**Kick-off: autonomous 5G patrol vehicle**

An integrator that equips historic towns and parks needs a driverless patrol car that looks like a small closed hatchback and carries nobody. It patrols mapped streets, streams video from all round over 5G, shows messages and takes calls for help. The integrator fits each car to one site and changes its computer and radio itself, so it must reach the electronics without taking the body apart. We plan 60 a year.

Targets:
- At most 2.2 m long, 1.25 m wide and 1.55 m high, and under 350 kg for the tail lift. It turns round within a 7.5 m square.
- Patrol at 1.5 m/s; 4 m/s between beats.
- 8 hours on a charge at 400 W on average. The site's chargers give 48 V at 20 A overnight.
- Cobbles, 25 mm thresholds, and 8° ramps up to 50 m long, on which it must also park.
- Braking at 3 m/s² on level wet stone (grip 0.4) with no wheel locked. It must stop before it touches a person in its path, and stop and hold when its supply fails.
- Rain, and temperatures 40 K either side of the workshop's. The electronics need IP44.
- An adult will sit on a wheel arch: 1,000 N. Two people must be able to push a dead car aside by its nose or tail.

The integrator's lidar is 109 mm across and 80 mm high, held by one 1/4-20 screw between two dowels 88 mm apart, and needs a free view all round. Its computer measures 230 x 150 x 80 mm.

This is a middle-priced product. Cost matters, but less than uptime. We build small special vehicles. We have no laminating shop, and this volume won't pay for hard steel moulds.

---

**What a shift on cobbles asks**

I size for 300 kg, or 2,943 N, shared about equally by four wheels. With rolling resistance of 3%, an 8° ramp takes 410 + 88 = 498 N. On 450 mm tyres that is 112 N m at the axle. A 25 mm threshold takes 0.515 x 1,470 = 760 N to lift the front wheels, taken as rigid. A shift takes 8 x 400 = 3,200 Wh. The other cases are a person on a wing, a wet emergency stop and a failed supply.

**Weight low, electronics within reach**

The 45 kg battery lies between the axles, with the electronics box above it. The other way round, the battery would sit some 410 mm higher and raise the car's centre of mass by about 30 mm, even with the lighter electronics box moved down. That costs grip at the rear when braking. It would also put the integrator's units under the battery.

Skid steering would save the steering gear. To slide four wheels sideways at a grip of 0.7, though, it needs 0.7 x 2,943 x 0.665 = 1,370 N m of yaw, or 335 N m on each side's wheels. That is far more than the ramp asks. So the front wheels steer and the rear wheels drive.

**One motor, one axle**

Two hub motors would each have to hold 56 N m at 64 rpm on the ramp, with two controllers and two parking brakes. One 1.5 kW motor does it through a bought 15:1 transaxle. Continuously it gives 4.8 x 15 x 0.92 = 66 N m, and at peak 248 N m, within the gearbox's 300 N m. The ramp therefore runs on overload for about 33 s. At 3,000 rpm the wheels turn at 200 rpm, or 4.7 m/s.

A 20 N m spring-applied brake on the motor's tail holds 300 N m at the wheels. Its hand lever frees a dead car.

**Steering at standstill**

A worm gear motor turns an 18-tooth pinion of module 2 on a rack. The rack's 41.5 mm of travel gives 32° at the inner wheel and 25° at the outer. True rolling would ask 24.7°.

With 735 N on a wheel, a grip of 0.7 and a contact patch lever of about 40 mm, each kingpin needs 21 N m. At full lock the inner tie rod's lever shrinks to 48 mm, so the rack needs about 650 N, or 12 N m at the pinion. The motor gives 9 N m continuously and 22 N m at peak. Beyond about half lock, turning at standstill is short overload. The upright kingpins don't centre themselves, so a holding brake keeps the angle when power is off.

**Stopping on wet stone**

Braking by the motor alone uses only the rear wheels, which give about 1.7 m/s² at a grip of 0.4. That misses the target, so all four wheels get 190 mm discs. A servo cylinder works a tandem master cylinder.

The cylinder could push with 1,500 N and lock the front wheels. A caged spring between them limits the push to about 340 N: 15 bar in front, and 10 bar behind through a limiter. At an estimated 69 and 46 N m a wheel, braking is 2 x (69 + 46) / 0.225 / 300 = 3.4 m/s². With the centre of mass taken at 0.5 m, a rear wheel keeps about 544 N and grips with 218 N. The limiter's 204 N fits under that; the front pressure's 307 N would lock it.

If the supply fails, a capacitor buffer carries the safety controller and the cylinder, and the spring brake closes. Six radars, three at each end, watch a field whose length the safety controller sets by speed.

**Keeping four wheels down**

The front wheels hang on 190 mm double wishbones, folded and welded from 5 mm steel. The rear axle swings on two trailing arms in rubber-metal bushes, which let one wheel rise. Both ends travel about 30 mm each way on bought coil-over dampers. The front pivots and the damper eyes turn on stainless sleeves clamped by screws, so that bushes wear and the frame doesn't. The front hubs, turned from C45, run on two sealed 6204 bearings each. The uprights are milled from 6061.

**A frame that bears the people, a skin that bears the weather**

The frame is S235 tube, 40 x 40 x 3, sawn, drilled and welded, with two bent hoops of 25 x 25 x 2 that carry roof and turret. Laser-cut plates 5 mm thick stand under each wing. With 1,000 N at the pad's outer end, 193 mm from the rail, the joint decides. Welded only to the rail's flat side, over 32 mm, the plate would see 193,000 / 853 = 226 N/mm², close to yield. For a person 4% in hand is too little, so a tongue 12 mm high also reaches over the rail and is welded on top. Side and tongue together have a section modulus of 1,760 mm³, and the stress falls to 193,000 / 1,760 = 110 N/mm². The wheel liner's stay, welded to plate and rail, takes a share as well.

The skin is doubly curved. Folded sheet can't follow it, we can't laminate, and injection moulds are out at 60 a year. Vacuum-formed ABS, 3 to 4 mm thick and trimmed on a router, needs only simple tools. Lamp surrounds, sensor holders and other small shapes that follow the skin are printed in PA12, the lamps' lenses in clear resin.

ABS grows about 0.078 mm per metre and kelvin more than steel. Over 0.6 m and 40 K that is 1.9 mm. Each side panel is therefore clamped in its middle and slides up to 5 mm each way on its outer brackets, all behind 3 mm of elastic adhesive.

**Dry, cool and open to the integrator**

The electronics sit in a welded 5052 box with two gasketed lids. Two filtered fans pass about 35 m³/h, which carries off 150 W with a rise of 13 K. Each lid is 456 mm square and passes between the hoops, 499 mm apart inside, and out through a side hatch. Computer, router, controllers, sensors, lidar, battery and lamps are bought.

Cables enter the box through a split grommet at each end. The turret's loom runs down the front hoop. Motor leads and brake hoses hang in bows that allow for axle travel and full lock.

**Order of building**

1. Weld and coat the frame, then set its nuts.
2. Fit the front suspension, service brake, steering and rear axle.
3. Fit hubs, wheel liners, belly pan, battery and electronics box.
4. Dress each panel on a bench, then mount sides, roof, turret, nose and tail.
5. Close the hatches and fit the wheels.

For service, two screws free a hatch and eight free a lid. The battery slides out to the left, but only after that side panel is off.

**Check against the brief**

- Size: met, 1,915 x 1,135 x 1,375 mm against 2,200 x 1,250 x 1,550.
- Turning: met by calculation. The outer front corner runs a circle of 2 x √(1.6² + 2.97²) = 6.7 m, against 7.5 m.
- Mass: estimated at 300 kg against 350; to be weighed with harness and fluids.
- Speed: met, 4.7 m/s at rated motor speed against 4.
- Shift: met with a new, warm battery, 48 x 80 = 3,840 Wh against 3,200. That takes 83% of the charge. Cells in frost give less, and the heater runs only on the charger, so a shift in frost is to be tested. The 400 W average is to be measured.
- Charging: met, 80 Ah at 20 A is about 4 hours. In frost the battery warms up first: 45 kg at about 1 kJ/kg K take 1,125 kJ from -20 to 5 °C, or 1.6 hours at 200 W before losses.
- Ramp: torque is met, 248 N m at peak against 112. So is parking, even nose down on wet stone: the rear wheels grip with 0.4 x 1,300 = 520 N against 410 N, and the brake holds 300 N m against 92. Motor heat over 50 m is to be tested.
- Cobbles and threshold: the peak thrust of 1,100 N is enough, but a rigid wheel needs a grip of 0.52. Dry stone gives that. Wet stone's 0.4 doesn't, so the mapped route marks each threshold and the car takes it rolling: 1.5 m/s gives 338 J, and lifting an axle takes 37 J. If it has stopped against one, it backs off for a run-up. Wet stone, and the ride on cobbles, are to be tested.
- Braking: 3.4 m/s² by calculation. The rear wheels have only 6% in hand before they lock, and motor braking on top would use that up; to be tested. So the traction controller fades the motor's braking out as the discs bite. If they still lock, the limiter must go down: 8 bar leaves 3.1 m/s².
- People in the path: missed until nose and tail each have a contact bumper that stops the car, for anyone the radars miss. Its shape and how far it gives are still to be worked out. It must touch first, though the rear wings reach some 70 mm further back than the tail's middle, and it mustn't hide the radars, which look through the skin about 235 mm above the ground in front and 370 mm behind. It only limits the harm, as from 4 m/s the car still runs on 16 / (2 x 3.4) = 2.4 m, so the radars must be proven at that speed.
- Failed supply: missed at speed until the spring brake's closing is delayed. On the level the car does stop and hold, as the rear wheels alone give 1.7 m/s²; ramps are to be tested. The spring brake is strong enough to lock the rear wheels. At speed the tail could then swing round, so the safety controller must hold that brake open on the buffer until the discs have stopped the car, unless they fail. On a wet 8° descent the rear wheels alone slow the car by only 0.3 m/s², so there the buffered discs must work.
- Temperature: missed at the side panels' rear edge. It lies 0.79 m from the clamped middle and moves 0.79 x 0.078 x 40 = 2.5 mm, or 2.2 mm across the slanted seam to the tail, which is 2 mm wide and must grow to 3 mm. The other panels, the electronics in heat, and charging and a full shift in frost, are to be tested. Lithium cells mustn't be charged below 0 °C, so the battery has a 200 W heater that the charger feeds first. The motor's braking charges them too, so on patrol with cells that cold the traction controller leaves the braking to the discs.
- Rain and IP44: to be tested. The box breathes through two filtered openings in its floor, and the body is open from below.
- Sitting: to be tested, both at the joint of support and rail and in the skin outboard of the support.
- Pushing: missed for a car that dies with its wheels turned, and to be tested on the shells. The brake lever frees the car, but its front wheels stay at their last steering angle. To push it aside, the steering motor needs a brake release and a hand drive, both worked from outside the body. Through the 16:1 worm a crank on the motor's tail would take only 12 / (16 x 0.7) = 1.1 N m. The way to it is still to be worked out, as the tail faces the battery, 108 mm away.
- Access, lidar and computer: met. Ten screws open hatch and lid, the lidar's window begins 18 mm above the turret's cap, and the 80 mm computer stands in a box 100 mm high.
- Video all round, messages and calls: provided by five turret cameras, a visor camera and stereo unit, a rear display, speaker and microphone. Coverage is to be tested.
- Cost: not costed; the parts must be priced before release.

**Next**

The model that follows has neither the bumpers, the steering motor's release and hand drive, the wider tail seams nor the delayed spring brake, and the release waits for them all.

1. Work out the bumpers' shape and give, together with the radars' view.
2. Then find the way from outside to the steering motor's tail, and draw its release and hand drive.
3. Widen the seams and set the spring brake's delay.

design.py (build123d, millimetres) builds the pieces and their assembly, and ends with product, the parts list, where each made piece names the folder of its shop programs. Its other words: bodies: what moves as one, the first standing still; joins: how the copies of a body hold; joints: a tree, each at 0 in the pose drawn; flexible: thin and springy; stops: copies that meet at the end of a range; loops: pins that close a linkage; couples: gears, screws, belts and cables; followers: pushed along until they touch; rolls: how it runs on the floor; springs: their two ends; cables: drawn only; order: each copy with the way it comes from, and how far; show: about six seconds of the product at work; set: formed after fitting; along: threaded on before the wire is fixed; yearly: how many are made in a year; spec: the ratings, loads, sizes and flows of such a product; drives: what moves each axis; unit: two parts of one bought reducer or screw. Part 1 of 6:

FILE: design.py
import math
from bisect import bisect
from collections import defaultdict
from contextlib import contextmanager
from functools import cache

from build123d import *


# x runs to the tail and y to the vehicle's right; x = 0 lies midway between the axles.
AXLE_X, AXLE_Z = 665, 225
FRONT_TRACK, REAR_TRACK = 890, 950
TYRE_D, TYRE_W, RIM_D = 2 * AXLE_Z, 120, 305  # 120/60-12

# The cabin's lines
SIDE_ROWS = [(0, 499), (400, 499), (520, 499), (700, 489), (850, 464), (1000, 423), (1150, 368)]  # z, half width
PLAN_ROWS = [(-900, 92), (-600, 40), (-300, 10), (0, 0), (300, 9), (600, 44), (900, 105)]  # x, how far the side draws in
ROOF_ROWS = [(-700, 962), (-480, 1045), (-250, 1096), (0, 1108), (250, 1095), (400, 1068), (520, 1019), (650, 921), (760, 820)]  # x, z
NOSE_ROWS = [(100, -950, 0), (240, -956, 2), (340, -936, 7), (440, -870, 18), (600, -765, 40), (740, -700, 58),
             (830, -652, 53), (930, -622, 44), (1050, -606, 38)]  # z, x, bow
TAIL_ROWS = [(100, 830), (260, 872), (370, 876), (495, 836), (618, 762), (740, 682), (850, 600)]  # z, x
BROW_ROWS = [(740, 610), (790, 660), (825, 686), (855, 692), (950, 684)]  # z, x
BOW_Y = 300  # bows, corners and crowns are the fall at this distance from the middle
ROOF_CROWN, TAIL_BOW, TAIL_CORNER, BROW_BOW, BROW_CORNER = 15, 18, 7, 18, 3
NOSE_ROUND, TAIL_ROUND, PEAK_ROUND, SHOULDER_ROUND, BROW_BLEND, LAND_ROUND = 270, 80, 66, 42, 40, 8
DECK_Z = 1085  # the flat under the turret
DECK_SWELL = 6  # carries the flat on under the turret's front wall
DISPLAY_LAND, TAIL_LAND = (580, 952, 37), (746, 615, 58)  # x and z of the middle, slope

# Wings
FRONT_ARCH_X, REAR_ARCH_X, ARCH_R = -668, 656, 254
FRONT_WING_ROWS = [(-40, 268, 1), (0, 268, 1.15), (40, 268, 1), (90, 269, 0.85), (130, 300, 1.22), (170, 282, 1.3), (220, 270, 1.35)]  # angle, lip, flare
REAR_WING_ROWS = [(-40, 268, 0.05), (0, 268, 0.35), (40, 268, 0.55), (80, 270, 0.95), (120, 272, 1.6), (160, 272, 1.5), (220, 270, 1.4)]
FRONT_FACE, REAR_FACE = (532, -480, 0.08, 1400), (542, 580, 0.11, 1750)  # half width, where, lean, radius in plan
FRONT_CREST, REAR_CREST = (410, 0.5, 650), (405, 0.65, 1000)  # y, inward slope, fullness
CREST_ROUND, LIP_ROUND, FRONT_BLEND, REAR_BLEND = 60, 26, 85, 60

# Hollows
SCOOP = (-370, 340, 185, 390, 24)  # x from, to, z from, to, depth
DISH_ROWS = [(-385, 796, 552), (-280, 838, 546), (-100, 884, 539), (70, 909, 535), (210, 920, 545), (340, 917, 596),
             (440, 888, 666), (510, 826, 720), (562, 758, 758)]  # x, top, bottom
DISH_FRONT_ROWS = [(540, -322), (660, -369), (760, -387), (850, -388)]  # z, x
DISH_STEP, DISH_DEPTH = 6, 18
PLATE_RECESS = (175, 240, 390, 9)  # half width, z from, to, depth

# Turret
TURRET_FRONT, TURRET_BOW, TURRET_DRAFT, TURRET_CROWN, TURRET_ROUND, TURRET_TOP = -320, 62, 0.085, 45, 36, 1230
TURRET_WALLS = [(104, 274, 70), (90, 259, 10), (44, 238, 22), (0, 247, 18)]  # facing, reach, round of the corner before it
TURRET_ROWS = [(-320, 1250), (-120, 1254), (70, 1246), (250, 1202)]  # x, z

# Panels. Outlines are corners with their radius last: (x, z, r) from the side, (y, z, r) from the ends, (x, y, r) from above.
WALL, TAIL_WALL, THIN, SEAM, BOND, LAP = 4, 3.5, 3, 2, 0.1, 14  # walls, glue line and laps
END_SEAM, SHIM_T = 3, 2  # from the roof to nose and tail; shims of 0 to 4 over their brackets set it
SEAM_SEAL, SEAL_PRESS, VISOR_SEAL = (20, 4), 1, (10, 6)  # width, thickness
NET_STEP, NET_PITCH = 1.1, 12  # between the sections of a loft: degrees, mm
ROOF_CENTRE, NOSE_CENTRE, TAIL_CENTRE, TURRET_CENTRE = (0, 560, 0), (-300, 420, 0), (440, 450, 4), (-30, 1000, 0)  # x, z, rise a degree
VISOR_CENTRE, TURRET_STEP = (-300, 560, 0), 1.8
NOSE_BOTTOM, PILLAR_Z, VISOR_BOTTOM, VISOR_TOP, TAIL_BOTTOM, BROW_Z, TAIL_FRONT = 190, 770, 730, 948, 214, 853, 540
SIDE_OUTLINE = [(-640, 112, 0), (-640, 441, 0), (-392, 808, 50), (-150, 890, 1200), (150, 933, 1500), (420, 931, 230), (605, 718, 100),
                (740, 452, 0), (740, 112, 0), (300, 112, 30), (250, 135, 30), (-290, 135, 30), (-340, 112, 30)]
SIDE_ENDS = [(100, -650, 750), (460, -645, 750), (660, -510, 652), (760, -445, 590), (950, -350, 500)]  # z, x from, to
SERVICE_OPENING = [(-358, 745, 12), (-292, 745, 15), (-285, 815, 12), (-145, 857, 900), (150, 901, 1200), (315, 900, 12), (315, 828, 20), (365, 828, 20),
                   (365, 893, 12), (420, 878, 120), (528, 759, 8), (262, 560, 300), (-310, 569, 35), (-356, 665, 300)]
HATCH_OUTLINE = [(-390, 797, 35), (-150, 879, 1200), (150, 923, 1500), (415, 921, 220), (560, 757, 6), (270, 538, 330), (-325, 547, 55), (-378, 660, 400)]
HATCH_SCREWS, HATCH_WASHER = [(340, -448, 852), (-316, -446, 774)], (15, 5.3, 1.2)
HATCH_HOOKS, HATCH_LIFT, SEAL_INSET, SEAL_W, SEAL_T = [(-150, 588.1), (110, 584.3)], 3.5, 5, 10, 5
BAND_OUTLINE = [(-300, 498, 4), (258, 490, 400), (573, 749, 4), (602, 716, 80), (627, 667, 4), (300, 358, 400), (-237, 389, 4)]
VISOR_OPENING = [(-800, VISOR_TOP, 0), (-562, VISOR_TOP, 60), (-410, 1004, 500), (-290, 1032, 500), (-192, 1045, 8), (-134, 954, 8), (-290, 913, 700),
                 (-440, 862, 110), (-517, VISOR_BOTTOM, 30), (-800, VISOR_BOTTOM, 0)]
TAIL_OUTLINE = [(TAIL_FRONT, TAIL_BOTTOM, 0), (1100, TAIL_BOTTOM, 0), (1100, BROW_Z, 0), (TAIL_FRONT, BROW_Z, 60)]  # seam on the brow's nose
FRONT_SKIRT, REAR_SKIRT = (436, 124, NOSE_BOTTOM + 22), (484, 124, TAIL_BOTTOM + 22)  # half width, z from, to
LIP_LAP = 5  # the lip of a wheel arch over the end of a skirt
GRILLE_W, GRILLE_SLOT, GRILLE_Z, GRILLE_PITCH, GRILLE_COUNT = 284, 5, 300, 11, 7
LOOM_HOLE = (-50, 0, 90)  # x, y, diameter: under the turret
DISPLAY_W, DISPLAY_H, DISPLAY_BORDER = 526, 164, 16
FLAP_TOP, FLAP_BOTTOM, FLAP_HALF = 142, -22, (180, 148)  # up the tail's land from the lock; half widths
FLAP_PIVOT = (130, -10)  # up the land, out of it
BUTTON_PANEL = [(-220, -63, 26), (220, -63, 26), (204, -152, 36), (-204, -152, 36)]
BUTTON_V, MICROPHONE_Y = -107, -120
MASK_HALF = 178
MASK_PLAN = [(-400, -MASK_HALF, 0), (20, -MASK_HALF, 150), (128, -85, 40), (128, 85, 40), (20, MASK_HALF, 150), (-400, MASK_HALF, 0)]
MASK_FRONT = [(-MASK_HALF, 1300, 0), (-MASK_HALF, 1206, 40), (-132, 1118, 25), (132, 1118, 25), (MASK_HALF, 1206, 40), (MASK_HALF, 1300, 0)]
CAP_Z, CAP_H, CAP_WALL = TURRET_TOP + BOND + THIN, 62, 3
CAP_ROWS = [(0, -205, 108, 236), (22, -198, 100, 224), (44, -184, 90, 206), (56, -140, 80, 182), (CAP_H, -95, 68, 150)]  # z, x from, to, width
CAP_SCREWS = [(x, y) for x in (-90, -10) for y in (-78, 78)]
LIDAR_X, LIDAR_D, LIDAR_H, LIDAR_WINDOW = -17, 109, 80, (18, 66)
LIDAR_LEAD = (96, 0, 32), (0, 66, 0)  # where it enters the cap, and its slant
LIDAR_GLAND = (9, 13, 24)  # where the lead leaves the base: height, diameter, length

# Lamp surrounds on the left: corners (x, y, z, r), and the way from which they are drawn
POD = [(402, -340, 1040, 22), (393, -396, 998, 40), (526, -414, 904, 50), (612, -371, 907, 7), (572, -350, 948, 150), (468, -334, 1014, 200)], (0.35, -0.72, 0.6)
HEAD_BEZEL = ([(-868, -140, 435, 4), (-826, -196, 484, 25), (-806, -292, 497, 30), (-756, -352, 552, 4), (-770, -378, 547, 4), (-820, -352, 500, 80),
               (-868, -334, 440, 8)], (-0.8, 0, 0.6))
TAIL_BEZEL = ([(672, -427, 640, 4), (686, -334, 668, 4), (712, -322, 626, 40), (768, -384, 577, 60), (830, -378, 512, 90), (888, -398, 446, 4),
               (856, -428, 500, 90), (790, -408, 566, 150)], (0.74, -0.1, 0.66))
BEZEL_T, BAR_L, BAR_W, LENS_D, LENS_T = 3.5, 116, 17, 44, 2.4
POD_BARS, POD_BAR_WAY = [(501, -369, 980), (492, -392, 962)], (85, -7, -49)
VISOR_BARS, VISOR_BAR_WAY = [(-253, -405, 985), (-246, -420, 951)], (107, 0, 31)
HEAD_LAMP, TAIL_LAMP = (-843, -268, 466), (702, -368, 632)
SIDE_SONARS, PILLAR_SONAR, HATCH_SONAR = [(-548, -506, 516), (665, -552, 520)], (-416, -467, 700), (420, -468, 706)
NOSE_SONAR, BROW_SONAR = (-749, -192, 601), (671, -172, 883)
TURRET_CAMERAS, FRONT_CAMERA = [(6, -252, 1151), (6, 252, 1151), (241, 0, 1148)], (-305, -78, 1162)
VISOR_CAMERA, STEREO_CAMERA = (-672, 0, 786), (-624, -58, 913)
ANTENNAS = [(-481, 0, 1044), (398, 0, 1068)]
ANTENNA_D, ANTENNA_PAD, ANTENNA_SEAL, ANTENNA_GROOVE = 110, 2.5, (98, 84), 2  # least thickness of its pad; its seal and the groove's depth
SENSOR_HOLE, LEAD_HOLE = 20.2, 8.2
SENSOR_NUT, BAR_NUT = (24, 4), (13, 4)  # across flats, height
HOLDER_TILT, HOLDER_T, HOLDER_D, VISOR_WINDOW = 40, 1, 44, (76, 56, 8)  # how far a holder turns its sensor down; its flange
HOLDER, LAMP_BUCKET = (40, 25, 8, 3), (50, 37, 3, 1)  # hole in the skin, pocket, floor, drop of the pocket
HEAD_LAMP_DIP, STEREO_DIP = 2, 10  # below level
STEREO_HOLE, STEREO_WINDOW, STEREO_BAR, STEREO_BACK, STEREO_SCREWS_Y = 26, 32, (190, 30, 26), 22, 86
DISPLAY_STUDS, STUD_PAD = [(s * 258, v) for s in (-1, 1) for v in (2, 60)], (15, 1.2, 38)  # width, thickness and length of a stud's base
COVER_R, COVER_Z, COVER_DOME, COVER_LIP, COVER_FLAT = 192, 74, 8, 8, 60  # COVER_Z: its edge, out from the wheel's middle
COVER_SLOT = (20, 183, 27)  # from, to, width
COVER_ANGLES = {(-1, -1): 128, (1, -1): 5, (-1, 1): 128, (1, 1): 5}  # end, side: the slot's angle, up from the rear
TREAD_GROOVES, TREAD_BLOCKS = (-20, 0, 20), 40

# Frame
TUBE, TUBE_WALL, TUBE_R, HOOP_TUBE, HOOP_WALL, HOOP_TUBE_R, PLATE = 40, 3, 4, 25, 2, 3, 5
HALF = TUBE / 2
NUT_HOLE, NUT_SINK, NUT_THREAD, NUT_HEAD, CLINCH_HOLE = 9, 10, (-4.7, -11.2), 1.5, 8.7  # M6 rivet nuts and clinch nuts
FLOOR_Z, TOP_Z = 155, 570  # middles of the lower and upper tubes
SILL_Y, RAIL_Y, FRONT_RAIL_Y, HANGER_Y = 380, 240, 80, 170
BAY_X, BUMPER_X, REAR_MEMBER_X, REAR_BEAM = (-360, 250), -880, 680, (790, 290)
SILL_X, FRONT_RAIL_X = sum(BAY_X) / 2, (BUMPER_X + BAY_X[0]) / 2
HOOPS_X, HOOP_R, HOOP_TOP = (-312, 212), 100, DECK_Z - WALL - 40
HOOP_H, ROOF_RAIL_X = HOOP_TOP - HOOP_TUBE / 2 - FLOOR_Z - HALF, sum(HOOPS_X) / 2
TAB_Z, TAB_REACH, SILL_BRACKETS_X, BRACKET_Y, UNIT_HOLE_Y = 480, 50, (-190, 80), 125, 40
BRACKETS = {"side": (107, 90, THIN), "pillar": (88, 105, THIN), "wing": (107, 122, THIN), "top": (53, 76, THIN),  # reach, slope of the pad, thickness
            "skirt": (59, 95, PLATE), "tail": (71, 88.5, PLATE), "slope": (107, 58, PLATE)}
ELASTIC_BOND, BOND_PAD_H, ROOF_BEAD = 3, 32, 15  # between metal and ABS: thickness, height on a bracket, width round the turret plate. 40 K shear it by 22% at most
FLOATING, FLOAT_SLOT = ("pillar", "wing", "top"), (22, 12.5)  # these brackets slide 5 each way along the panel, whose ends move 1.9 in 40 K
OUTRIGGERS_X, OUTRIGGER_Z, OUTRIGGER_L, TOP_BRACKET_Z = {"pillar": -450, "wing": 540}, TOP_Z + 12, SILL_Y - RAIL_Y - HALF, 868
FOOT = (48, 40)  # between a flat pad and the valley beside a wing: width, height
RIB_Z, RIB_SLOPE, RIB_T, RIB_EDGE = 886, 10, 8, (-238, 152)  # the rib over each service opening; from where to where it is bonded
WING_SUPPORT_X, WING_PAD_Y, WING_PAD = AXLE_X + HALF + PLATE / 2, (413, 453), (20, 5)
WING_TONGUE = 12  # height over the rail; the electronics box passes above it
RADAR, RADAR_REACH, RADAR_Z, RADAR_SCREWS_Y = (70, 50, 18), 35, 60, 25
CORNER_TOE, CORNER_REACH, CORNER_SCREWS_Y = 35, 25, (196, 230)  # a corner radar's field runs from 15 degrees inward to 85 outward, across the track of its tyre
BRACKET_W, BRACKET_LEG, BRACKET_SLOT, BRACKET_HEEL = 40, 40, (30, 10), 24
PILLARS = [(x, y) for x in (-135, 30) for y in (-60, 60)]
PILLAR_D, PILLAR_L, PILLAR_THREAD, TURRET_PLATE = 20, TURRET_TOP - WALL - DECK_Z, 26, (400, 340, 4)
SPIGOT_D, SPIGOT_L, SPIGOT_HOLE = 14, WALL + BOND + THIN, 15  # a spigot at each end keeps the screws' force off the plastic
ROOF_PADS = {-1: (260, 30), 1: (265, 40)}  # on each hoop: y, height
TURRET_PLATE_TOP = DECK_Z - WALL - ELASTIC_BOND
ROOF_SPACER_L, TAP_ROOM = TURRET_PLATE_TOP - TURRET_PLATE[2] - HOOP_TOP, 4
ROOF_SPACER_D, ROOF_POSTS, ROOF_POST_THREAD = 16, [(x, y) for x in (-200, 110) for _, y in PILLARS[:2]], 19
PAN_SCREWS_X, PAN_T = (-340, -55, 230), 2
LINER_R, LINER_FLAT, LINER_T, LINER_TOP, LINER_BOTTOM, LINER_ROLL, HOOK_T = 248, {-1: 32, 1: 22}, 2, 500, FLOOR_Z - HALF, 45, 1.5
LINER_BACK = -LINER_FLAT[-1] - LINER_R - LINER_T  # along a liner, u runs from its axle toward the near end of the vehicle
LINER_WALL_Y, LINER_FLANGE_Y = {-1: 255, 1: 366}, 298  # the front wall clears the tyre at full lock, and its flange the head lamp
LINER_EDGES = {-1: [(-290, 493, 0), (-238, 529, 150), (-80, 533, 400), (210, 461, 0)],  # u, y, radius: about 6 inside the skin
               1: [(-290, 492, 0), (-228, 538, 150), (-50, 538, 30), (-25, 528, 30), (30, 528, 30), (70, 538, 30), (210, 476, 0)]}  # it dips past the sonar's holder
LINER_OPENINGS = {-1: [(LINER_FLAT[1], 480, 5), (-50, 480, 20), (-50, 360, 20), (-120, 300, 40), (-120, LINER_BOTTOM, 10)],  # u, z, radius: round what moves
                  1: [(150, 415, 20), (105, 330, 20), (-190, 330, 50), (-190, LINER_BOTTOM, 10)]}
LINER_TIP, LINER_FLANGE = (194, 415, 3), [(150, 395, 30), (-60, 440, 10)]
STAY_HOLES_Y = (335, 395, 455)
LINER_SCREWS_Y = {-1: STAY_HOLES_Y[:2], 1: STAY_HOLES_Y[1:]}  # the front heads lie inboard of the tyre's crown
LINER_FOOT, LINER_FOOT_SCREWS_Y = (150, 30), (425, 460)  # length along the sill, width
BATTERY, BATTERY_SCREWS = (440, 520, 230), (400, 554)
BATTERY_RAIL, BATTERY_RAIL_WALL, BATTERY_ROOM = (50, 30), 4, 7  # rolled angle; the room on each side clears its root radius of 5

# Suspension
PIN_D, PIN_PLAY, PIN_HOLE, BUSH_D, PIVOT_D, PIVOT_GAP, END_PLAY = 16, 0.05, 10.5, 18, 24, 110, 0.5  # each pin is a sleeve, clamped by an M10 screw
PIVOT_L = PIVOT_GAP - 2 - END_PLAY  # between the flanges of its bushes
ARM_Y, ARM_L, ARMS_Z, ARM_H, ARM_JOGGLE, DAMPER_ON_ARM = 150, 190, (150, 300), 36, (35, 110), 140
WEB_END, EYE_ROOM = ARM_L - 19, 17
LUG_REACH, LUG_LAP = 35, 30
DAMPER_L, DAMPER_TRAVEL, SPRING_SEATS, SPRING_D, SPRING_FREE = 235, 22, (45, 195), 54, 180
SPRINGS = {-1: (7, 25), 1: (6.5, 19)}  # wire, N/mm: at ride height they carry 505 N on each front wheel and 425 N on each rear one
SPRING_TURNS = 10
BUMP_RUBBER = (28, 38)  # diameter, height: it takes the last 10 of the stroke
DAMPER_TOP = TOP_Z - HALF - LUG_REACH
FRONT_DAMPER_Y = ARM_Y + DAMPER_ON_ARM - math.sqrt(DAMPER_L ** 2 - (DAMPER_TOP - ARMS_Z[1]) ** 2)
KINGPIN_Y, KINGPIN_D, KINGPIN_THREAD, KINGPIN_BUSH_D = 380, 12, (10, 16), 18
KINGPIN_BORE, KINGPIN_SHIM, KINGPIN_PLAY = 12.1, (24, KINGPIN_D, 1), 0.2  # its sleeve's bore; shims of 0.5 to 1.5 are picked to fill the fork; end play
KNUCKLE_T, KNUCKLE_R, KNUCKLE_GAP, KNUCKLE_WEB, KNUCKLE_W = 8, 10, 84, 40, 60  # KNUCKLE_WEB: its outer face from the kingpin
KINGPIN_L, KINGPIN_SLEEVE_L = KNUCKLE_GAP + 2 * KNUCKLE_T, KNUCKLE_GAP - 2 * KINGPIN_SHIM[2]
CARRIER_W, CARRIER_T, CARRIER_NOSE = 30, TUBE - 2 - END_PLAY, 16
SWING_X, REAR_DAMPER_X, AXLE_PAD_X, AXLE_FLANGE, AXLE_SCREWS = 375, 590, 630, (108, 80, 8), (76, 48)
SWING_EYE, SWING_CORE, SWING_COPE = (48, 40, 50), (20, 10.1, 60), 15  # outside, bore and length of eye and inner tube; from the pivot to the arm's coped end

# Hubs and brakes, measured outward from the wheel's middle
HUB_BACK, DISC_SEAT, HUB_FLANGE, HUB_FACE, HUB_SEAT, HUB_END = -19, -1, 23, 35, 37, 62
DISC_PILOT, HUB_D, FLANGE_D, HUB_NOSE, HUB_MOUTH, SNAP_GROOVE = 58, 86, 124, 56, 48, (49, 53, 54.6)
SNAP_FINGERS = (3, 40, 3.8)  # count, degrees, thickness
BEARING, BEARING_SEAT = (20, 47, 14), 46.98  # 6204, in a 47 N7 bore
SPACER_D, SPACER_L, SPINDLE_SEAT, HALF_SHAFT_D, HUB_KEY_Z = 28, 6, 22, 25, 9
WHEEL_PCD, RIM_T, DISC_D, DISC_T, DISC_PCD, CALIPER_SCREWS = 100, 4, 190, 3.5, 74, (80, 105)
WHEEL_SEAT, HUB_WASHER = (14, 21, 9), (40, 16.5, SPACER_L)  # a 60 degree seat for M12 x 1.5: hole, mouth, height
SPACER_BORE, BEARING_GAP = BEARING[0] + 0.2, HUB_SEAT - HUB_BACK - 2 * BEARING[2]
CALIPER_FOOT = HUB_BACK - SPACER_L
KEYS = {25: (8, 7, 40, 4), 19: (6, 6, 20, 3.5), 14: (5, 5, 16, 3)}  # DIN 6885 A by shaft: width, height, length, depth in the shaft

# Steering
STEERING_ARM, TIE_ROD_L, TIE_ROD_STUD, BALL_W, BALL_SPACER, ROD_END_L = (92, 30), 165, 110, 14, 6, 43  # STEERING_ARM: its ball behind and inside the kingpin
RACK_X, BALL_Z = STEERING_ARM[0] - AXLE_X, AXLE_Z - KNUCKLE_GAP / 2 + BALL_SPACER + BALL_W / 2
RACK_D, RACK_FLAT, RACK_END, RACK_PITCH_LINE, RACK_GAPS, RACK_TRAVEL = 20, 14, 15, 8, 17, 41.5
RACK_Z, RACK_BALL_Y = BALL_Z + BALL_W / 2 + BALL_SPACER + RACK_FLAT / 2, KINGPIN_Y - STEERING_ARM[1] - TIE_ROD_L
RACK_PLAY, BALL_SLEEVE = 0.08, (14, 10.2, BALL_SPACER, 0.3)
MODULE, PINION_TEETH, PINION_W, PINION_BORE, BACKLASH = 2, 18, 20, 14, 0.1
PINION_X = RACK_PITCH_LINE + MODULE * PINION_TEETH / 2  # behind the rack
HOUSING_L, HOUSING_X, HOUSING_TOP, HOUSING_FOOT, RACK_BUSH_D, PINION_POCKET = 200, (-29, 66), 32, 12, 23, (44, 50)
GUIDE_END, GUIDE_D, GUIDE_SPIGOT, GUIDE_BORE, RACK_BUSH_L = 106, 32, (25, 24), 21, 10  # the teeth stop 2 short of the bushes
GUIDE_VENT = (4, 85)  # diameter, and y inside the bellows
STOP_Y, COLLAR_L = GUIDE_END + 1.5 + RACK_TRAVEL, 10
RACK_BACK, RACK_BACK_L, YOKE_D, YOKE_PLAY, YOKE_L, YOKE_SPRING, YOKE_PLUG = 7, 104, 18.5, 0.1, 14, 0.6, (20, 9)  # the flat behind the teeth, and what presses on it
BOOT_Y, BOOT_CUFF, BOOT_R, BOOT_FOLDS = (62, 169), 8, (17.5, 24), 9
HOUSING_SCREWS_X, GEAR_MOTOR_SCREWS, HOUSING_THREAD = (32, 54), (60, 84), 12

# Traction and service brake
RATIO, MOTOR_AT, GEARBOX_Y, MOTOR_L, MOTOR_SHAFT, MOTOR_SCREWS = 15, (-50, 87), (-175, -85), 180, 19, 106  # MOTOR_AT: x, z from the axle
BRAKE_D, BRAKE_L, BRAKE_PCD, BRAKE_BORE, BRAKE_FLANGE = 128, 48.4, 112, 35, 9
BRAKE_PLATE_X, BRAKE_PLATE, BRAKE_PLATE_SCREWS, BRAKE_STROKE, PUSH_Z = -442, (112, 430), 88, 25, 28  # PUSH_Z: the push rod over the plate
ACTUATOR_Y, ACTUATOR_SCREWS_Y, ACTUATOR_THREAD = (-215, -50), (-200, -130), (10, -46, -24)
MASTER_Y, MASTER_SCREWS_Y, MASTER_HALF, MASTER_BORE = (82, 212), (110, 178), 17, 16
PISTON_Y, PISTON_CUP_Y, FLOATING_PISTON_Y, FREE_PLAY = (92, 132), 106, (165, 180), 1
PORTS_Y, FEEDS_Y, FEED_L = {-1: 196, 1: 160}, (174, 138), 16  # front and rear circuit
PORT_D, PORT_L, UNION_L, LIMITER_L, SWITCH_L = 10, 8, 26, 40, 34  # M10 x 1 brake ports, DIN 74235
# Run fully out, the actuator squeezes the spring from 228 to 340 N: 15 bar in front, 10 behind, 69 and 46 N m a wheel, 3.4 m/s2. No wheel locks on wet stone.
BRAKE_SPRING, BRAKE_SPRING_L = (3.2, 28, 8, 88), 62  # wire, outside, coils, free length: 8.75 N/mm; as fitted
CUP_Y, CUP_D, CUP_BORE, CUP_FLOOR, CUP_L, CUP_DRAIN = -35, 35, 30, 14, 90, 5
PLUNGER_HEAD, PLUNGER_GUIDE_D, PLUNGER_TRAVEL, PUSH_ROD_D = (CUP_BORE - 0.1, 10), 20, BRAKE_STROKE - FREE_PLAY, 8
CIRCLIP_Z, CIRCLIP_GROOVE, CIRCLIP_T = CUP_FLOOR + BRAKE_SPRING_L + PLUNGER_HEAD[1], (31.4, 1.3), 1.2  # DIN 472 30 x 1.2
PUSH_ROD_TIP = PISTON_CUP_Y - FREE_PLAY - CUP_Y
RESERVOIR_X, RESERVOIR, RESERVOIR_CAP, RESERVOIR_SCREWS, RESERVOIR_OUTLETS = -110, (90, 50, 75), (46, 14), 120, 40
TEE, TEE_REACH, BANJO, RAIL_CLIP_Y = (28, 28, 18), 22, (126, -14, -45), 325  # BANJO: radius and height of a caliper's inlet, and where its hose starts

# Electronics deck. Units: x, side of the aisle, length, depth, height, sockets
TRAY_X, TRAY_HALF, TRAY_Z, AISLE = (-398, 538), 260, TOP_Z + HALF + THIN, 70
LEDGE_X, LEDGE_Y = 630, 115  # the isolator stands outside the box, behind the flap
TRAY_SCREWS_X, FAN_SCREWS, FAN_T, GUARD_T = (-80, 120, 460), 71.5, 25, 6
FANS = {(320, 175): -1, (-187, -178): 1}  # the way each blows: down and out, up and in. Through both mats 35 m3/h take 150 W away with a rise of 13 K
BOX_X, BOX_H, BOX_WALL = {-1: -390, 1: 530}, 100, 2
LID, LID_SCREW_PITCH, WINDOW, GASKET_W, GASKET_T = 456, 217, 396, 10, 2
LIDS_X, BOX_TOP = [x - end * LID / 2 for end, x in BOX_X.items()], TRAY_Z + BOX_H + THIN
ENTRY, ENTRY_GRID, ENTRY_PITCH = (132, 62, 6), (9, 4), 14  # window for a cable entry, and its columns and rows
LOOM_D = 5
UNITS = {"Computer": (-220, 1, 230, 150, 80, 17), "Network switch": (-35, 1, 120, 90, 35, 4), "Router": (158, 1, 100, 100, 40, 3),
         "Navigation unit": (250, 1, 70, 60, 30, 3), "Sonar hub": (355, 1, 130, 60, 30, 14), "Amplifier": (460, 1, 70, 70, 35, 4),
         "Steering driver": (-295, -1, 100, 80, 40, 6), "Safety relay": (-88, -1, 80, 100, 75, 21), "Converter 24 V": (-5, -1, 75, 130, 40, 4),
         "Converter 12 V": (150, -1, 75, 130, 40, 7), "Contactor": (250, -1, 70, 60, 70, 6), "Traction controller": (359, -1, 140, 140, 65, 9),
         "Buffer": (464, -1, 62, 110, 70, 3), "Isolator": (585, -1, 84, 100, 50, 7)}
SOCKET_ROWS = {"Safety relay": 3, "Contactor": 2, "Traction controller": 2, "Isolator": 2}
UNIT_INSET, UNIT_NUT_HOLE, SOCKET_Z, SOCKET_L, SOCKET_ROW = 10, 5.4, 16, 8, 22
BOARD, BOARD_AT, BOARD_HOLES, STANDOFF = (110, 70, 1.6), (-187, -AISLE - 30), (100, 60), 10
BOARD_PLUGS = [-42 + 14 * k for k in range(7)]  # x of the headers along its edge: supply, bus, and five outputs
CHARGE_SOCKET = (635, 675)  # x of the bracket's face, z


# ---------------------------------------------------------------- the form of body and turret

def curve(rows, column=1):
    """A smooth curve through rows of (station, value, ...); it runs straight on past its ends."""
    us, vs = [r[0] for r in rows], [r[column] for r in rows]
    steps = [b - a for a, b in zip(us, us[1:])]
    rates = [(b - a) / h for a, b, h in zip(vs, vs[1:], steps)]
    slopes = [rates[0], *((p * k + q * h) / (h + k) for p, q, h, k in zip(rates, rates[1:], steps, steps[1:])), rates[-1]]

    def value(u):
        i = bisect(us, u) - 1
        if i < 0 or i == len(steps):
            i = max(i, 0)
            return vs[i] + slopes[i] * (u - us[i])
        t = (u - us[i]) / steps[i]
        return vs[i] + steps[i] * t * (rates[i] * t * (3 - 2 * t) + (1 - t) * (slopes[i] * (1 - t) - slopes[i + 1] * t))
    return value


def rounded(a, b, width):
    """Height over what lies behind both of two faces, their edge rounded off over that width."""
    return max(a, b) + max(1 - abs(a - b) / width, 0) ** 3 * width / 6


def blended(a, b, width):
    """Height over two bodies that are joined by a blend of that width."""
    return -rounded(-a, -b, width)


def ease(u, start, end):
    t = min(max((u - start) / (end - start), 0), 1)
    return t * t * (3 - 2 * t)


side_y, plan_in, roof_z, tail_x, brow_x = (curve(r) for r in (SIDE_ROWS, PLAN_ROWS, ROOF_ROWS, TAIL_ROWS, BROW_ROWS))
nose_x, nose_bow = curve(NOSE_ROWS), curve(NOSE_ROWS, 2)
dish_top, dish_bottom, dish_front = curve(DISH_ROWS), curve(DISH_ROWS, 2), curve(DISH_FRONT_ROWS)
front_wing = (curve(FRONT_WING_ROWS), curve(FRONT_WING_ROWS, 2), *FRONT_CREST)
rear_wing = (curve(REAR_WING_ROWS), curve(REAR_WING_ROWS, 2), *REAR_CREST)


def wing(out, y, up, face, lip, flare, crest, inward, fullness):
    """A wing, swept round its wheel: it flares from the lip of its face up to a crest, and falls from there toward the middle."""
    angle = 90 - math.degrees(math.atan2(out, up))
    r, slope = math.hypot(out, up) - lip(angle), flare(angle)
    rise = lambda depth: slope * depth * (1 - depth / fullness)
    outer = (r - rise(min(face - y, 250))) / math.hypot(1, slope)
    inner = (r - rise(face - crest) + inward * (crest - y)) / math.hypot(1, inward)
    return rounded(rounded(outer, inner, CREST_ROUND), y - face, LIP_ROUND)


def wing_face(x, z, width, widest_x, lean, radius):
    return width + lean * (z - AXLE_Z) - (x - widest_x) ** 2 / (2 * radius)


def over(x, z, land):
    x0, z0, angle = land
    return (x - x0) * math.sin(math.radians(angle)) + (z - z0) * math.cos(math.radians(angle))


def body_form(x, y, z):
    """Height of a point over the body: a cabin of side, nose, tail, brow and roof, with three flat lands and four wings."""
    y = abs(y)
    bow = (y / BOW_Y) ** 2
    tail = rounded(x - tail_x(z) + TAIL_BOW * bow + TAIL_CORNER * bow ** 3, 1.2 * over(x, z, TAIL_LAND), LAND_ROUND)
    tail = blended(tail, x - brow_x(z) + BROW_BOW * bow + BROW_CORNER * bow ** 3, BROW_BLEND)
    cabin = rounded(y - side_y(z) + plan_in(x), nose_x(z) + nose_bow(z) * bow - x, NOSE_ROUND)
    cabin = rounded(cabin, 0.8 * tail, TAIL_ROUND)
    land = 1.25 * over(x, z, DISPLAY_LAND)
    swell = DECK_SWELL * ease(x, -420, -320) * ease(x, -150, -270) * ease(y, 245, 170) if -420 < x < -150 else 0
    roof = rounded(z - roof_z(x) - swell + ROOF_CROWN * bow, land - LAND_ROUND, LAND_ROUND)
    cabin = rounded(rounded(cabin, rounded(roof, z - DECK_Z, LAND_ROUND), PEAK_ROUND + SHOULDER_ROUND * bow), land, LAND_ROUND)
    if x < 0:
        return blended(cabin, wing(FRONT_ARCH_X - x, y, z - AXLE_Z, wing_face(x, z, *FRONT_FACE), *front_wing), FRONT_BLEND)
    return blended(cabin, wing(x - REAR_ARCH_X, y, z - AXLE_Z, wing_face(x, z, *REAR_FACE), *rear_wing), REAR_BLEND)


def side_form(x, y, z):
    """The body's side with the scoop over the sill and the dish in which the hatch lies."""
    x0, x1, z0, z1, depth = SCOOP
    scoop = depth * ease(x, x0, x0 + 110) * ease(x, x1, x1 - 90) * ease(z, z0, z0 + 45) * ease(z, z1, z0 + 45)
    upper = blended(dish_top(x) - z, x - dish_front(z), 50)
    dish = DISH_STEP * ease(blended(upper, z - dish_bottom(x), 60), -24, 12)
    return body_form(x, y, z) + scoop + dish + DISH_DEPTH * ease(upper, 2, 48) * ease(z - dish_bottom(x), 0, 50) * ease(x, 330, -330)


def tail_form(x, y, z):
    """The tail with the recess for the number plate."""
    half, z0, z1, depth = PLATE_RECESS
    return body_form(x, y, z) + depth * ease(abs(y), half + 25, half - 20) * ease(z, z1 + 20, z1 - 20) * ease(z, z0, z1 - 20)


turret_z = curve(TURRET_ROWS)


def turret_form(x, y, z):
    """Height of a point over the turret: leaning walls round a crowned top with a flat land."""
    y, lean = abs(y), TURRET_DRAFT * (z - DECK_Z)
    walls = TURRET_FRONT + TURRET_BOW * (y / BOW_Y) ** 2 + 2 * lean - x
    for angle, reach, width in TURRET_WALLS:
        walls = rounded(walls, x * math.cos(math.radians(angle)) + y * math.sin(math.radians(angle)) - reach + lean, width)
    top = rounded(z - turret_z(x) + TURRET_CROWN * (y / BOW_Y) ** 2, z - TURRET_TOP, LAND_ROUND)
    return rounded(walls, top, TURRET_ROUND * (1 + 0.6 * ease(x, -150, -280)))


def normal(form, x, y, z):
    here = form(x, y, z)
    return Vector(form(x + 0.001, y, z) - here, form(x, y + 0.001, z) - here, form(x, y, z + 0.001) - here).normalized()


def meet(form, start, way, reach=100.0):
    """How far along a ray from inside a form its surface lies."""
    height = lambda t: form(start[0] + way[0] * t, start[1] + way[1] * t, start[2] + way[2] * t)
    for _ in range(60):
        here = height(reach)
        if abs(here) < 1e-4:
            break
        reach -= max(min(here / max(100 * (height(reach + 0.01) - here), 0.15), 40), -40)
    return reach


@cache
def fan(form, centre, angles, spread, step=NET_STEP):
    """Points and normals of sections that fan out about a crosswise axis."""
    between = lambda a, b: [math.radians(k * step) for k in range(round(a / step), round(b / step) + 1)]
    rows = []
    for a in between(*angles):
        start, reach, row = (centre[0], 0, centre[1] + centre[2] * math.degrees(a)), 100.0, []
        for b in between(*spread):
            way = (math.cos(a) * math.cos(b), math.sin(b), math.sin(a) * math.cos(b))
            reach = meet(form, start, way, reach)
            point = [s + w * reach for s, w in zip(start, way)]
            row.append((Vector(*point), normal(form, *point)))
        rows.append(row)
    return rows


def waterlines(form, starts, way):
    """Points and normals of level sections, met along one way from rows of points inside the form."""
    rows = [[Vector(*start) + Vector(way) * meet(form, start, way) for start in row] for row in starts]
    return [[(p, normal(form, *p)) for p in row] for row in rows]


@cache
def side_lines(z0, z1):
    front, rear = curve(SIDE_ENDS), curve(SIDE_ENDS, 2)
    levels = [k * NET_PITCH for k in range(z0 // NET_PITCH, z1 // NET_PITCH + 1)]
    return waterlines(side_form, [[(front(z) + (rear(z) - front(z)) * k / 120, -300, z) for k in range(121)] for z in levels], (0, -1, 0))


@cache
def skirt_lines(end, half, z0, z1):
    starts = [[(end * 800, (half + 10) * k / 44, z) for k in range(-44, 45)] for z in range(z0 - NET_PITCH, z1 + 2 * NET_PITCH, NET_PITCH)]
    return waterlines(body_form, starts, (end, 0, 0))


def spline(points):
    return Edge.make_spline(points, parameters=list(range(len(points))))


def lofted(sections):
    """A loft through sections that each lie between two rows of points."""
    wires = [Wire([spline(a), Edge.make_line(a[-1], b[-1]), spline(b[::-1]), Edge.make_line(b[0], a[0])]) for a, b in sections]
    ends = [Face.make_surface_from_curves(spline(a), spline(b)) for a, b in (sections[0], sections[-1])]
    return Solid(Shell([*Solid.make_loft(wires).faces()[:4], *ends]))


def skin(rows, outer, inner):
    """The wall between two heights over a form."""
    return lofted([[[p + n * height for p, n in row] for height in (outer, inner)] for row in rows])


def seat(form, near, height=0.0, size=(0, 0), along=None, facing=1, hole=0):
    """The plane on which a flat foot of that size lies, at a height over the form; facing -1 for a foot inside, hole for one that covers a hole."""
    point = Vector(near)
    for _ in range(3):
        n = normal(form, *point)
        point += n * meet(form, tuple(point), tuple(n), 0.0)
    along = Vector(along) if along else Vector(0, 0, 1).cross(n)
    plane = Plane(point, along - n * along.dot(n), n)
    rim = [plane.from_local_coords((a / 2 * math.cos(k * math.pi / 8), b / 2 * math.sin(k * math.pi / 8))) for a, b in (size, (hole, hole)) for k in range(16 if a else 1)]
    rise = max(facing * meet(form, tuple(p), tuple(n), 0.0) for p in rim)
    return plane.offset(height + facing * (rise + (BOND / 2 if size[0] else 0)))


def both_sides(*planes):
    """Seats on the left, then their twins on the right."""
    twin = lambda v: (v.X, -v.Y, v.Z)
    return [*planes, *(Plane(twin(p.origin), twin(p.x_dir), twin(p.z_dir)) for p in planes)]


def inner_seat(form, near, depth, nut=SENSOR_NUT):
    """Where a back nut bears on the inside of a wall."""
    return seat(form, near, BOND / 2 - depth, (1.15 * nut[0],) * 2, facing=-1)


def aimed(plane, way, sizes):
    """The floor of a pocket that looks that way, sunk until its upper edge is flush with the plane."""
    _, pocket, _, drop = sizes
    return Plane(plane.origin - plane.y_dir * drop - way * pocket / 2 * math.tan(math.radians(way.get_angle(plane.z_dir))), plane.y_dir.cross(way), way)


def dipped(end, angle):
    return Vector(end * math.cos(math.radians(angle)), 0, -math.sin(math.radians(angle)))


def hit(form, start, way):
    return Vector(start) + Vector(way) * meet(form, tuple(start), tuple(way))


def ribbon(form, points, width, outer, inner):
    """A strip that follows a line on the form, between two heights over it."""
    line = Edge.make_spline(points)
    count = round(line.length / NET_PITCH)
    stations = [(line @ (k / count), normal(form, *(line @ (k / count))).cross(line % (k / count))) for k in range(count + 1)]
    onto = lambda p: p + normal(form, *p) * meet(form, tuple(p), tuple(normal(form, *p)), 0.0)
    rows = [[onto(p + way * k * width / 4) for p, way in stations] for k in range(-2, 3)]
    with BuildPart() as part:
        add(skin([[(p, normal(form, *p)) for p in row] for row in rows], outer, inner))
    return part.part


def land_plane(x, z, slope):
    return Plane((x, 0, z), (0, 1, 0), (math.sin(math.radians(slope)), 0, math.cos(math.radians(slope))))


display_plane, tail_plane = land_plane(*DISPLAY_LAND), land_plane(*TAIL_LAND)
visor_height = -WALL - BOND
side_sonars = [seat(side_form, p, glue, (HOLDER_D, HOLDER_D), hole=HOLDER[0]) for p, glue in zip(SIDE_SONARS, (1.2 * BOND, 0))]
pillar_sonar, hatch_sonar = seat(side_form, PILLAR_SONAR, 0, (24, 24)), seat(side_form, HATCH_SONAR, HATCH_LIFT + THIN, (24, 24))
nose_sonars = both_sides(seat(body_form, NOSE_SONAR, 0, (HOLDER_D, HOLDER_D), hole=HOLDER[0]))
brow_sonar = seat(body_form, BROW_SONAR, -HOLDER_T / 2)
brow_beam = aimed(brow_sonar, dipped(1, 0), HOLDER)
hatch_screws = [seat(side_form, p, 0, (11, 11)) for p in HATCH_SCREWS]
hatch_heads = [plane.offset(HATCH_LIFT + THIN) for plane in hatch_screws]
hatch_washers = [seat(side_form, p, HATCH_LIFT + THIN, (HATCH_WASHER[0],) * 2) for p in HATCH_SCREWS]
head_lamp, tail_lamp = (seat(body_form, p, BOND + BEZEL_T) for p in (HEAD_LAMP, TAIL_LAMP))
head_beam, tail_beam = aimed(head_lamp, dipped(-1, HEAD_LAMP_DIP), LAMP_BUCKET), aimed(tail_lamp, dipped(1, 0), LAMP_BUCKET)
holder_floor = aimed(Plane.XY.offset(HOLDER_T), Vector(0, 0, 1).rotate(Axis.X, HOLDER_TILT), HOLDER)
pod_bars = [seat(body_form, p, BOND + BEZEL_T + 0.6, along=POD_BAR_WAY) for p in POD_BARS]
visor_bars = both_sides(*(seat(body_form, p, visor_height, (BAR_L, BAR_W), VISOR_BAR_WAY) for p in VISOR_BARS))
visor_camera = seat(body_form, VISOR_CAMERA, visor_height, VISOR_WINDOW[:2], hole=HOLDER[0])
stereo_windows = both_sides(seat(body_form, STEREO_CAMERA, visor_height, (STEREO_WINDOW, STEREO_WINDOW)))
stereo_plane = Plane((stereo_windows[0].origin + stereo_windows[1].origin) / 2, (0, -1, 0), dipped(-1, STEREO_DIP)).offset(-STEREO_BACK)
antennas = [seat(body_form, p, ANTENNA_PAD, (ANTENNA_D, ANTENNA_D)) for p in ANTENNAS]
turret_windows = [seat(turret_form, p, 0, (86, 52)) for p in TURRET_CAMERAS]
front_cameras = both_sides(seat(turret_form, FRONT_CAMERA, BOND + THIN, (44, 44)))


# ---------------------------------------------------------------- sketches and features that many pieces use

SIDES = (-1, 1)
UP, DOWN = (Align.CENTER, Align.CENTER, Align.MIN), (Align.CENTER, Align.CENTER, Align.MAX)


def outline(corners, grow=0):
    """A face through corners (u, v, radius), grown by so much all round."""
    with BuildSketch() as sketch:
        Polygon(*[c[:2] for c in corners], align=None)
        for u, v, radius in corners:
            if radius:
                fillet(sketch.vertices().sort_by_distance((u, v, 0))[0], radius)
        if grow:
            offset(amount=grow, kind=Kind.INTERSECTION)
    return sketch.sketch


def field(u0, u1, v0, v1, radius=0):
    return outline([(u0, v0, radius), (u1, v0, radius), (u1, v1, radius), (u0, v1, radius)])


def discs(d, *centres):
    with BuildSketch() as sketch:
        with Locations(*centres):
            Circle(d / 2)
    return sketch.sketch


def prism(plane, face, start=-1300, end=1300):
    """A face drawn on a plane, from start to end along its normal."""
    return [Solid.extrude(plane.offset(start).from_local_coords(f), plane.z_dir * (end - start)) for f in face.faces()]


def bores(seats, d):
    """Holes square to the skin."""
    return [Solid.make_cylinder(d / 2, 24, plane.offset(-18)) for plane in seats]


def turned(*points):
    """A section of (radius, z) points, revolved."""
    with BuildPart() as part:
        with BuildSketch(Plane.XZ):
            Polygon(*points, align=None)
        revolve(axis=Axis.Z)
    return part.part


def right_hand(left):
    with BuildPart() as right:
        mirror(left, about=Plane.XZ)
    return right.part


# ---------------------------------------------------------------- body panels: vacuum-formed, and trimmed on the router

def arches():
    return discs(2 * ARCH_R, (FRONT_ARCH_X, AXLE_Z), (REAR_ARCH_X, AXLE_Z))


def tail_z(v):
    return tail_plane.from_local_coords((0, v)).Z


def roof_trims():
    """What is cut away, seen from the side and from above."""
    x0, x1 = (display_plane.from_local_coords((0, v * (DISPLAY_H / 2 - DISPLAY_BORDER + 3))).X for v in (1, -1))
    half = DISPLAY_W / 2 - DISPLAY_BORDER + 3
    return ([outline(SIDE_OUTLINE, SEAM), outline(VISOR_OPENING), outline(TAIL_OUTLINE, END_SEAM), field(-800, -300, 500, PILLAR_Z + END_SEAM)],
            [field(x0, x1, -half, half, 6), discs(LOOM_HOLE[2], LOOM_HOLE[:2]), discs(SPIGOT_HOLE, *PILLARS, *ROOF_POSTS)])


def make_roof():
    from_side, from_above = roof_trims()
    with BuildPart() as roof:
        add(skin(fan(body_form, ROOF_CENTRE, (15, 160), (-57, 57)), 0, -WALL))
        for face in from_side:
            add(prism(Plane.XZ, face), mode=Mode.SUBTRACT)
        for face in from_above:
            add(prism(Plane.XY, face), mode=Mode.SUBTRACT)
        add(bores(antennas, SENSOR_HOLE) + bores(both_sides(brow_sonar), HOLDER[0]) + bores(both_sides(*pod_bars), LEAD_HOLE), mode=Mode.SUBTRACT)
    return roof.part


def nose_trims():
    """What is cut away, seen from the side and from ahead."""
    with BuildSketch() as grille:
        with Locations((0, GRILLE_Z)), GridLocations(0, GRILLE_PITCH, 1, GRILLE_COUNT):
            SlotOverall(GRILLE_W, GRILLE_SLOT)
    return [outline(SIDE_OUTLINE, SEAM), arches(), outline(VISOR_OPENING), field(-900, 0, PILLAR_Z, 1200)], [grille.sketch]


def make_nose():
    from_side, from_ahead = nose_trims()
    with BuildPart() as nose:
        add(skin(fan(body_form, NOSE_CENTRE, (104, 204), (-65, 65)), 0, -WALL))
        split(bisect_by=Plane.XY.offset(NOSE_BOTTOM))
        for face in from_side:
            add(prism(Plane.XZ, face), mode=Mode.SUBTRACT)
        add(prism(Plane.YZ, from_ahead[0]) + bores(nose_sonars, HOLDER[0]) + bores(both_sides(head_lamp), LAMP_BUCKET[0]), mode=Mode.SUBTRACT)
    return nose.part


def tail_trims():
    """What is cut away, seen from the side, from behind and from above."""
    (wide, narrow), top, bottom = FLAP_HALF, tail_z(FLAP_TOP), tail_z(FLAP_BOTTOM)
    x = tail_plane.from_local_coords((0, BUTTON_V, -TAIL_WALL / 2)).X
    return ([outline(SIDE_OUTLINE, SEAM), arches()],
            outline([(-wide, top, 8), (wide, top, 8), (narrow, bottom, 36), (-narrow, bottom, 36)]),
            [field(x - 14, x + 14, y - 22, y + 22, 10) for y in (0, MICROPHONE_Y)])  # behind the button panel


def make_tail():
    from_side, flap, from_above = tail_trims()
    with BuildPart() as tail:
        add(skin(fan(tail_form, TAIL_CENTRE, (-22, 60), (-73, 73)), 0, -TAIL_WALL))
        add(prism(Plane.XZ, outline(TAIL_OUTLINE)), mode=Mode.INTERSECT)
        for face in from_side:
            add(prism(Plane.XZ, face, start=REAR_CREST[0]) + prism(Plane.XZ, face, end=-REAR_CREST[0]), mode=Mode.SUBTRACT)
        add(prism(Plane.YZ, flap), mode=Mode.SUBTRACT)
        for face in from_above:
            add(prism(Plane.XY, face), mode=Mode.SUBTRACT)
        add(bores(both_sides(tail_lamp), LAMP_BUCKET[0]), mode=Mode.SUBTRACT)
    return tail.part


@cache
def make_left_side_panel():
    with BuildPart() as panel:
        add(skin(side_lines(100, 950), 0, -WALL))
        add(prism(Plane.XZ, outline(SIDE_OUTLINE)), mode=Mode.INTERSECT)
        add(prism(Plane.XZ, arches()) + prism(Plane.XZ, outline(SERVICE_OPENING)), mode=Mode.SUBTRACT)
        add(bores(side_sonars, HOLDER[0]) + bores([pillar_sonar], SENSOR_HOLE) + bores(hatch_screws, 10), mode=Mode.SUBTRACT)
    return panel.part


def make_right_side_panel():
    return right_hand(make_left_side_panel())

@cache
def make_left_hatch():
    with BuildPart() as hatch:
        add(skin(side_lines(510, 950), HATCH_LIFT + THIN, HATCH_LIFT))
        add(prism(Plane.XZ, outline(HATCH_OUTLINE)), mode=Mode.INTERSECT)
        add(bores([hatch_sonar], SENSOR_HOLE) + bores(hatch_heads, 5.5), mode=Mode.SUBTRACT)
    return hatch.part


def make_right_hatch():
    return right_hand(make_left_hatch())


@cache
def make_left_hatch_seal():
    """Sponge strip, stuck round the opening."""
    path = [(x, z, max(r, 2 * SEAL_W)) for x, z, r in HATCH_OUTLINE]
    with BuildPart() as seal:
        add(skin(side_lines(510, 950), SEAL_T, 0))
        add(prism(Plane.XZ, outline(path, -SEAL_INSET)), mode=Mode.INTERSECT)
        add(prism(Plane.XZ, outline(path, -SEAL_INSET - SEAL_W)), mode=Mode.SUBTRACT)
    return seal.part


def make_right_hatch_seal():
    return right_hand(make_left_hatch_seal())


def along_outline(face, wanted):
    """Points (x, z) of an outline, from front to rear."""
    wire = face.wire()
    count = round(wire.length / NET_PITCH)
    return sorted((p.X, p.Y) for p in wire.positions([k / count for k in range(count)]) if wanted(p.X, p.Y))


def round_the_end(end, flank):
    """A line that comes along points (x, z) of the left flank, runs level round the front or rear, and goes back on the right."""
    left = [hit(body_form, (x, -200, z), (0, -1, 0)) for x, z in flank]
    centre = Vector(end * 300, 0, left[-1].Z)
    start = math.atan2(left[-1].Y, end * (left[-1].X - centre.X))
    left += [hit(body_form, centre, (end * math.cos(a), math.sin(a), 0)) for a in (start * (1 - k / 20.5) for k in range(1, 21))]
    return left + [Vector(p.X, -p.Y, p.Z) for p in left[::-1]]


def seam_seal(form, points):
    """Sponge strip, stuck behind the edge of one panel."""
    return ribbon(form, points, SEAM_SEAL[0], SEAL_PRESS - WALL, SEAL_PRESS - WALL - SEAM_SEAL[1])


@cache
def make_left_seam_seal():
    clear = lambda x, z: z > AXLE_Z + ARCH_R / 2 and min(math.hypot(x - arch, z - AXLE_Z) for arch in (FRONT_ARCH_X, REAR_ARCH_X)) > ARCH_R + 8
    return seam_seal(side_form, [hit(side_form, (x, -300, z), (0, -1, 0)) for x, z in along_outline(outline(SIDE_OUTLINE, SEAM / 2), clear)])


def make_right_seam_seal():
    return right_hand(make_left_seam_seal())


def make_brow_seal():
    flank = along_outline(outline(TAIL_OUTLINE, END_SEAM / 2), lambda x, z: z > BROW_Z - 28 and x < TAIL_FRONT + 70)
    return seam_seal(body_form, round_the_end(1, flank))


def make_visor_seal():
    """Stuck inside the nose under the visor's edge, so that the rain runs off over the bonnet."""
    width, thickness = VISOR_SEAL
    flank = along_outline(outline(VISOR_OPENING, LAP + width / 2 - SEAL_PRESS), lambda x, z: z < PILLAR_Z - 6 and x > -550)
    return ribbon(body_form, round_the_end(-1, flank[::-1]), width, -WALL, -WALL - thickness)


def wing_pad(end, side):
    """Rubber strip under a wing, where it lies on its support."""
    (y0, y1), (width, thickness) = WING_PAD_Y, WING_PAD
    wall = TAIL_WALL if end > 0 else WALL
    return ribbon(body_form, [hit(body_form, (end * (WING_SUPPORT_X + 3), side * y, 450), (0, 0, 1)) for y in range(y0 - 5, y1 + 16, 10)], width, -wall, -wall - thickness)


def make_left_nose_pad():
    return wing_pad(-1, -1)


def make_right_nose_pad():
    return wing_pad(-1, 1)


def make_left_tail_pad():
    return wing_pad(1, -1)


def make_right_tail_pad():
    return wing_pad(1, 1)


rib_plane = Plane((0, 0, RIB_Z), *[Vector(way).rotate(Axis.Y, -RIB_SLOPE) for way in ((1, 0, 0), (0, 0, 1))])
RIB_TABS = [(x - end * HOOP_TUBE / 2 + (RIB_T / 2 + PLATE * (end < 0)) * rib_plane.x_dir.Z) / rib_plane.x_dir.X for end, x in zip(SIDES, HOOPS_X)]


def make_cant_rib():
    """Bonded on edge behind the strip over the service opening, and screwed under a tab on each hoop."""
    (u0, u1), slots = RIB_EDGE, [u - end * TAB_REACH for end, u in zip(SIDES, RIB_TABS)]
    inside = lambda *p: side_form(*(Vector(p) + normal(side_form, *p) * (WALL + BOND / 2)))
    reach = lambda u: min(meet(inside, tuple(rib_plane.from_local_coords((u, 0, s * RIB_T / 2))), (0, 1, 0), 440) for s in (-1, 0, 1))
    edge = [(u, reach(u)) for u in range(u0, u1 + 1, 15)]
    front, rear = slots[0] - 22, slots[1] + 22
    with BuildPart() as rib:
        with BuildSketch():
            with BuildLine():
                Spline(edge)
                Polyline(edge[-1], (rear, SILL_Y + 35), (rear, SILL_Y - 22), (front, SILL_Y - 22), (front, SILL_Y + 35), edge[0])
            make_face()
            with Locations(*[(u, SILL_Y) for u in slots]):
                SlotOverall(16, 9, rotation=90, mode=Mode.SUBTRACT)
        extrude(amount=RIB_T, dir=(0, 0, 1))
    return rib.part


@cache
def make_left_side_band():
    """The rubbing strip under the hatch."""
    with BuildPart() as band:
        add(skin(side_lines(340, 780), BOND + THIN, BOND))
        add(prism(Plane.XZ, outline(BAND_OUTLINE)), mode=Mode.INTERSECT)
    return band.part


def make_right_side_band():
    return right_hand(make_left_side_band())


def make_visor():
    """It is bonded behind the roof's edge; its lower edge stands on a seal inside the nose."""
    with BuildPart() as visor:
        add(skin(fan(body_form, VISOR_CENTRE, (62, 163), (-66, 66)), visor_height, visor_height - THIN))
        add(prism(Plane.XZ, outline(VISOR_OPENING, LAP)), mode=Mode.INTERSECT)
        add(bores([visor_camera], HOLDER[0]) + bores(stereo_windows, STEREO_HOLE) + bores(visor_bars, LEAD_HOLE), mode=Mode.SUBTRACT)
    return visor.part


def skirt_height(end):
    return -BOND - (TAIL_WALL if end > 0 else WALL)


def skirt(end, half, z0, z1):
    """It is bonded behind the lower edge of nose or tail."""
    with BuildPart() as part:
        add(skin(skirt_lines(end, half, z0, z1), skirt_height(end), skirt_height(end) - WALL))
        add(prism(Plane.YZ, field(-half, half, z0, z1)), mode=Mode.INTERSECT)
    return part.part


def make_front_skirt():
    return skirt(-1, *FRONT_SKIRT)


def make_rear_skirt():
    return skirt(1, *REAR_SKIRT)


def arch_lip(rows, skirt_sizes, top, wall):
    """It carries the lip of a wheel arch on down to the skirt's lower edge, and is bonded over the skirt's end."""
    half, bottom, _ = skirt_sizes
    with BuildPart() as lip:
        add(skin(rows, 0, -wall))
        add(prism(Plane.YZ, field(-600, LIP_LAP - half, bottom, top - BOND / 2)), mode=Mode.INTERSECT)
        add(prism(Plane.XZ, arches()), mode=Mode.SUBTRACT)
    return lip.part


# The lips are printed apart from nose and tail
@cache
def make_left_nose_lip():
    return arch_lip(fan(body_form, NOSE_CENTRE, (199, 209), (-41, -29), NET_STEP / 2), FRONT_SKIRT, NOSE_BOTTOM, WALL)


def make_right_nose_lip():
    return right_hand(make_left_nose_lip())


@cache
def make_left_tail_lip():
    return arch_lip(fan(body_form, TAIL_CENTRE, (-29, -17), (-51, -39), NET_STEP / 2), REAR_SKIRT, TAIL_BOTTOM, TAIL_WALL)


def make_right_tail_lip():
    return right_hand(make_left_tail_lip())


def bezel(rows, corners, way):
    """A printed surround that follows the skin."""
    plane = Plane(corners[0][:3], z_dir=way)
    with BuildPart() as part:
        add(skin(rows, BOND + BEZEL_T, BOND))
        add(prism(plane, outline([(*tuple(plane.to_local_coords(Vector(c[:3])))[:2], c[3]) for c in corners]), -150, 150), mode=Mode.INTERSECT)
    return part.part


def sunk(cover, plane, floor, sizes, top, outside=None):
    """A cover with a bucket behind it, which passes through the skin and holds a lamp or sensor on its slanted floor."""
    hole, pocket, thickness, _ = sizes
    with BuildPart() as bucket:
        with BuildSketch(plane.offset(-top)):
            Circle(hole / 2 - 0.2)
        extrude(amount=-hole * 0.8)
        split(bisect_by=floor.offset(-thickness))
        split(bisect_by=Plane(floor.origin - floor.y_dir * (pocket / 2 + THIN), z_dir=floor.y_dir))
        if outside:
            add(outside, mode=Mode.SUBTRACT)
        add(cover)
        add(prism(floor, discs(pocket, (0, 0)), 0, 80) + prism(floor, discs(SENSOR_HOLE + 0.2, (0, 0)), -20, 1), mode=Mode.SUBTRACT)
    return bucket.part
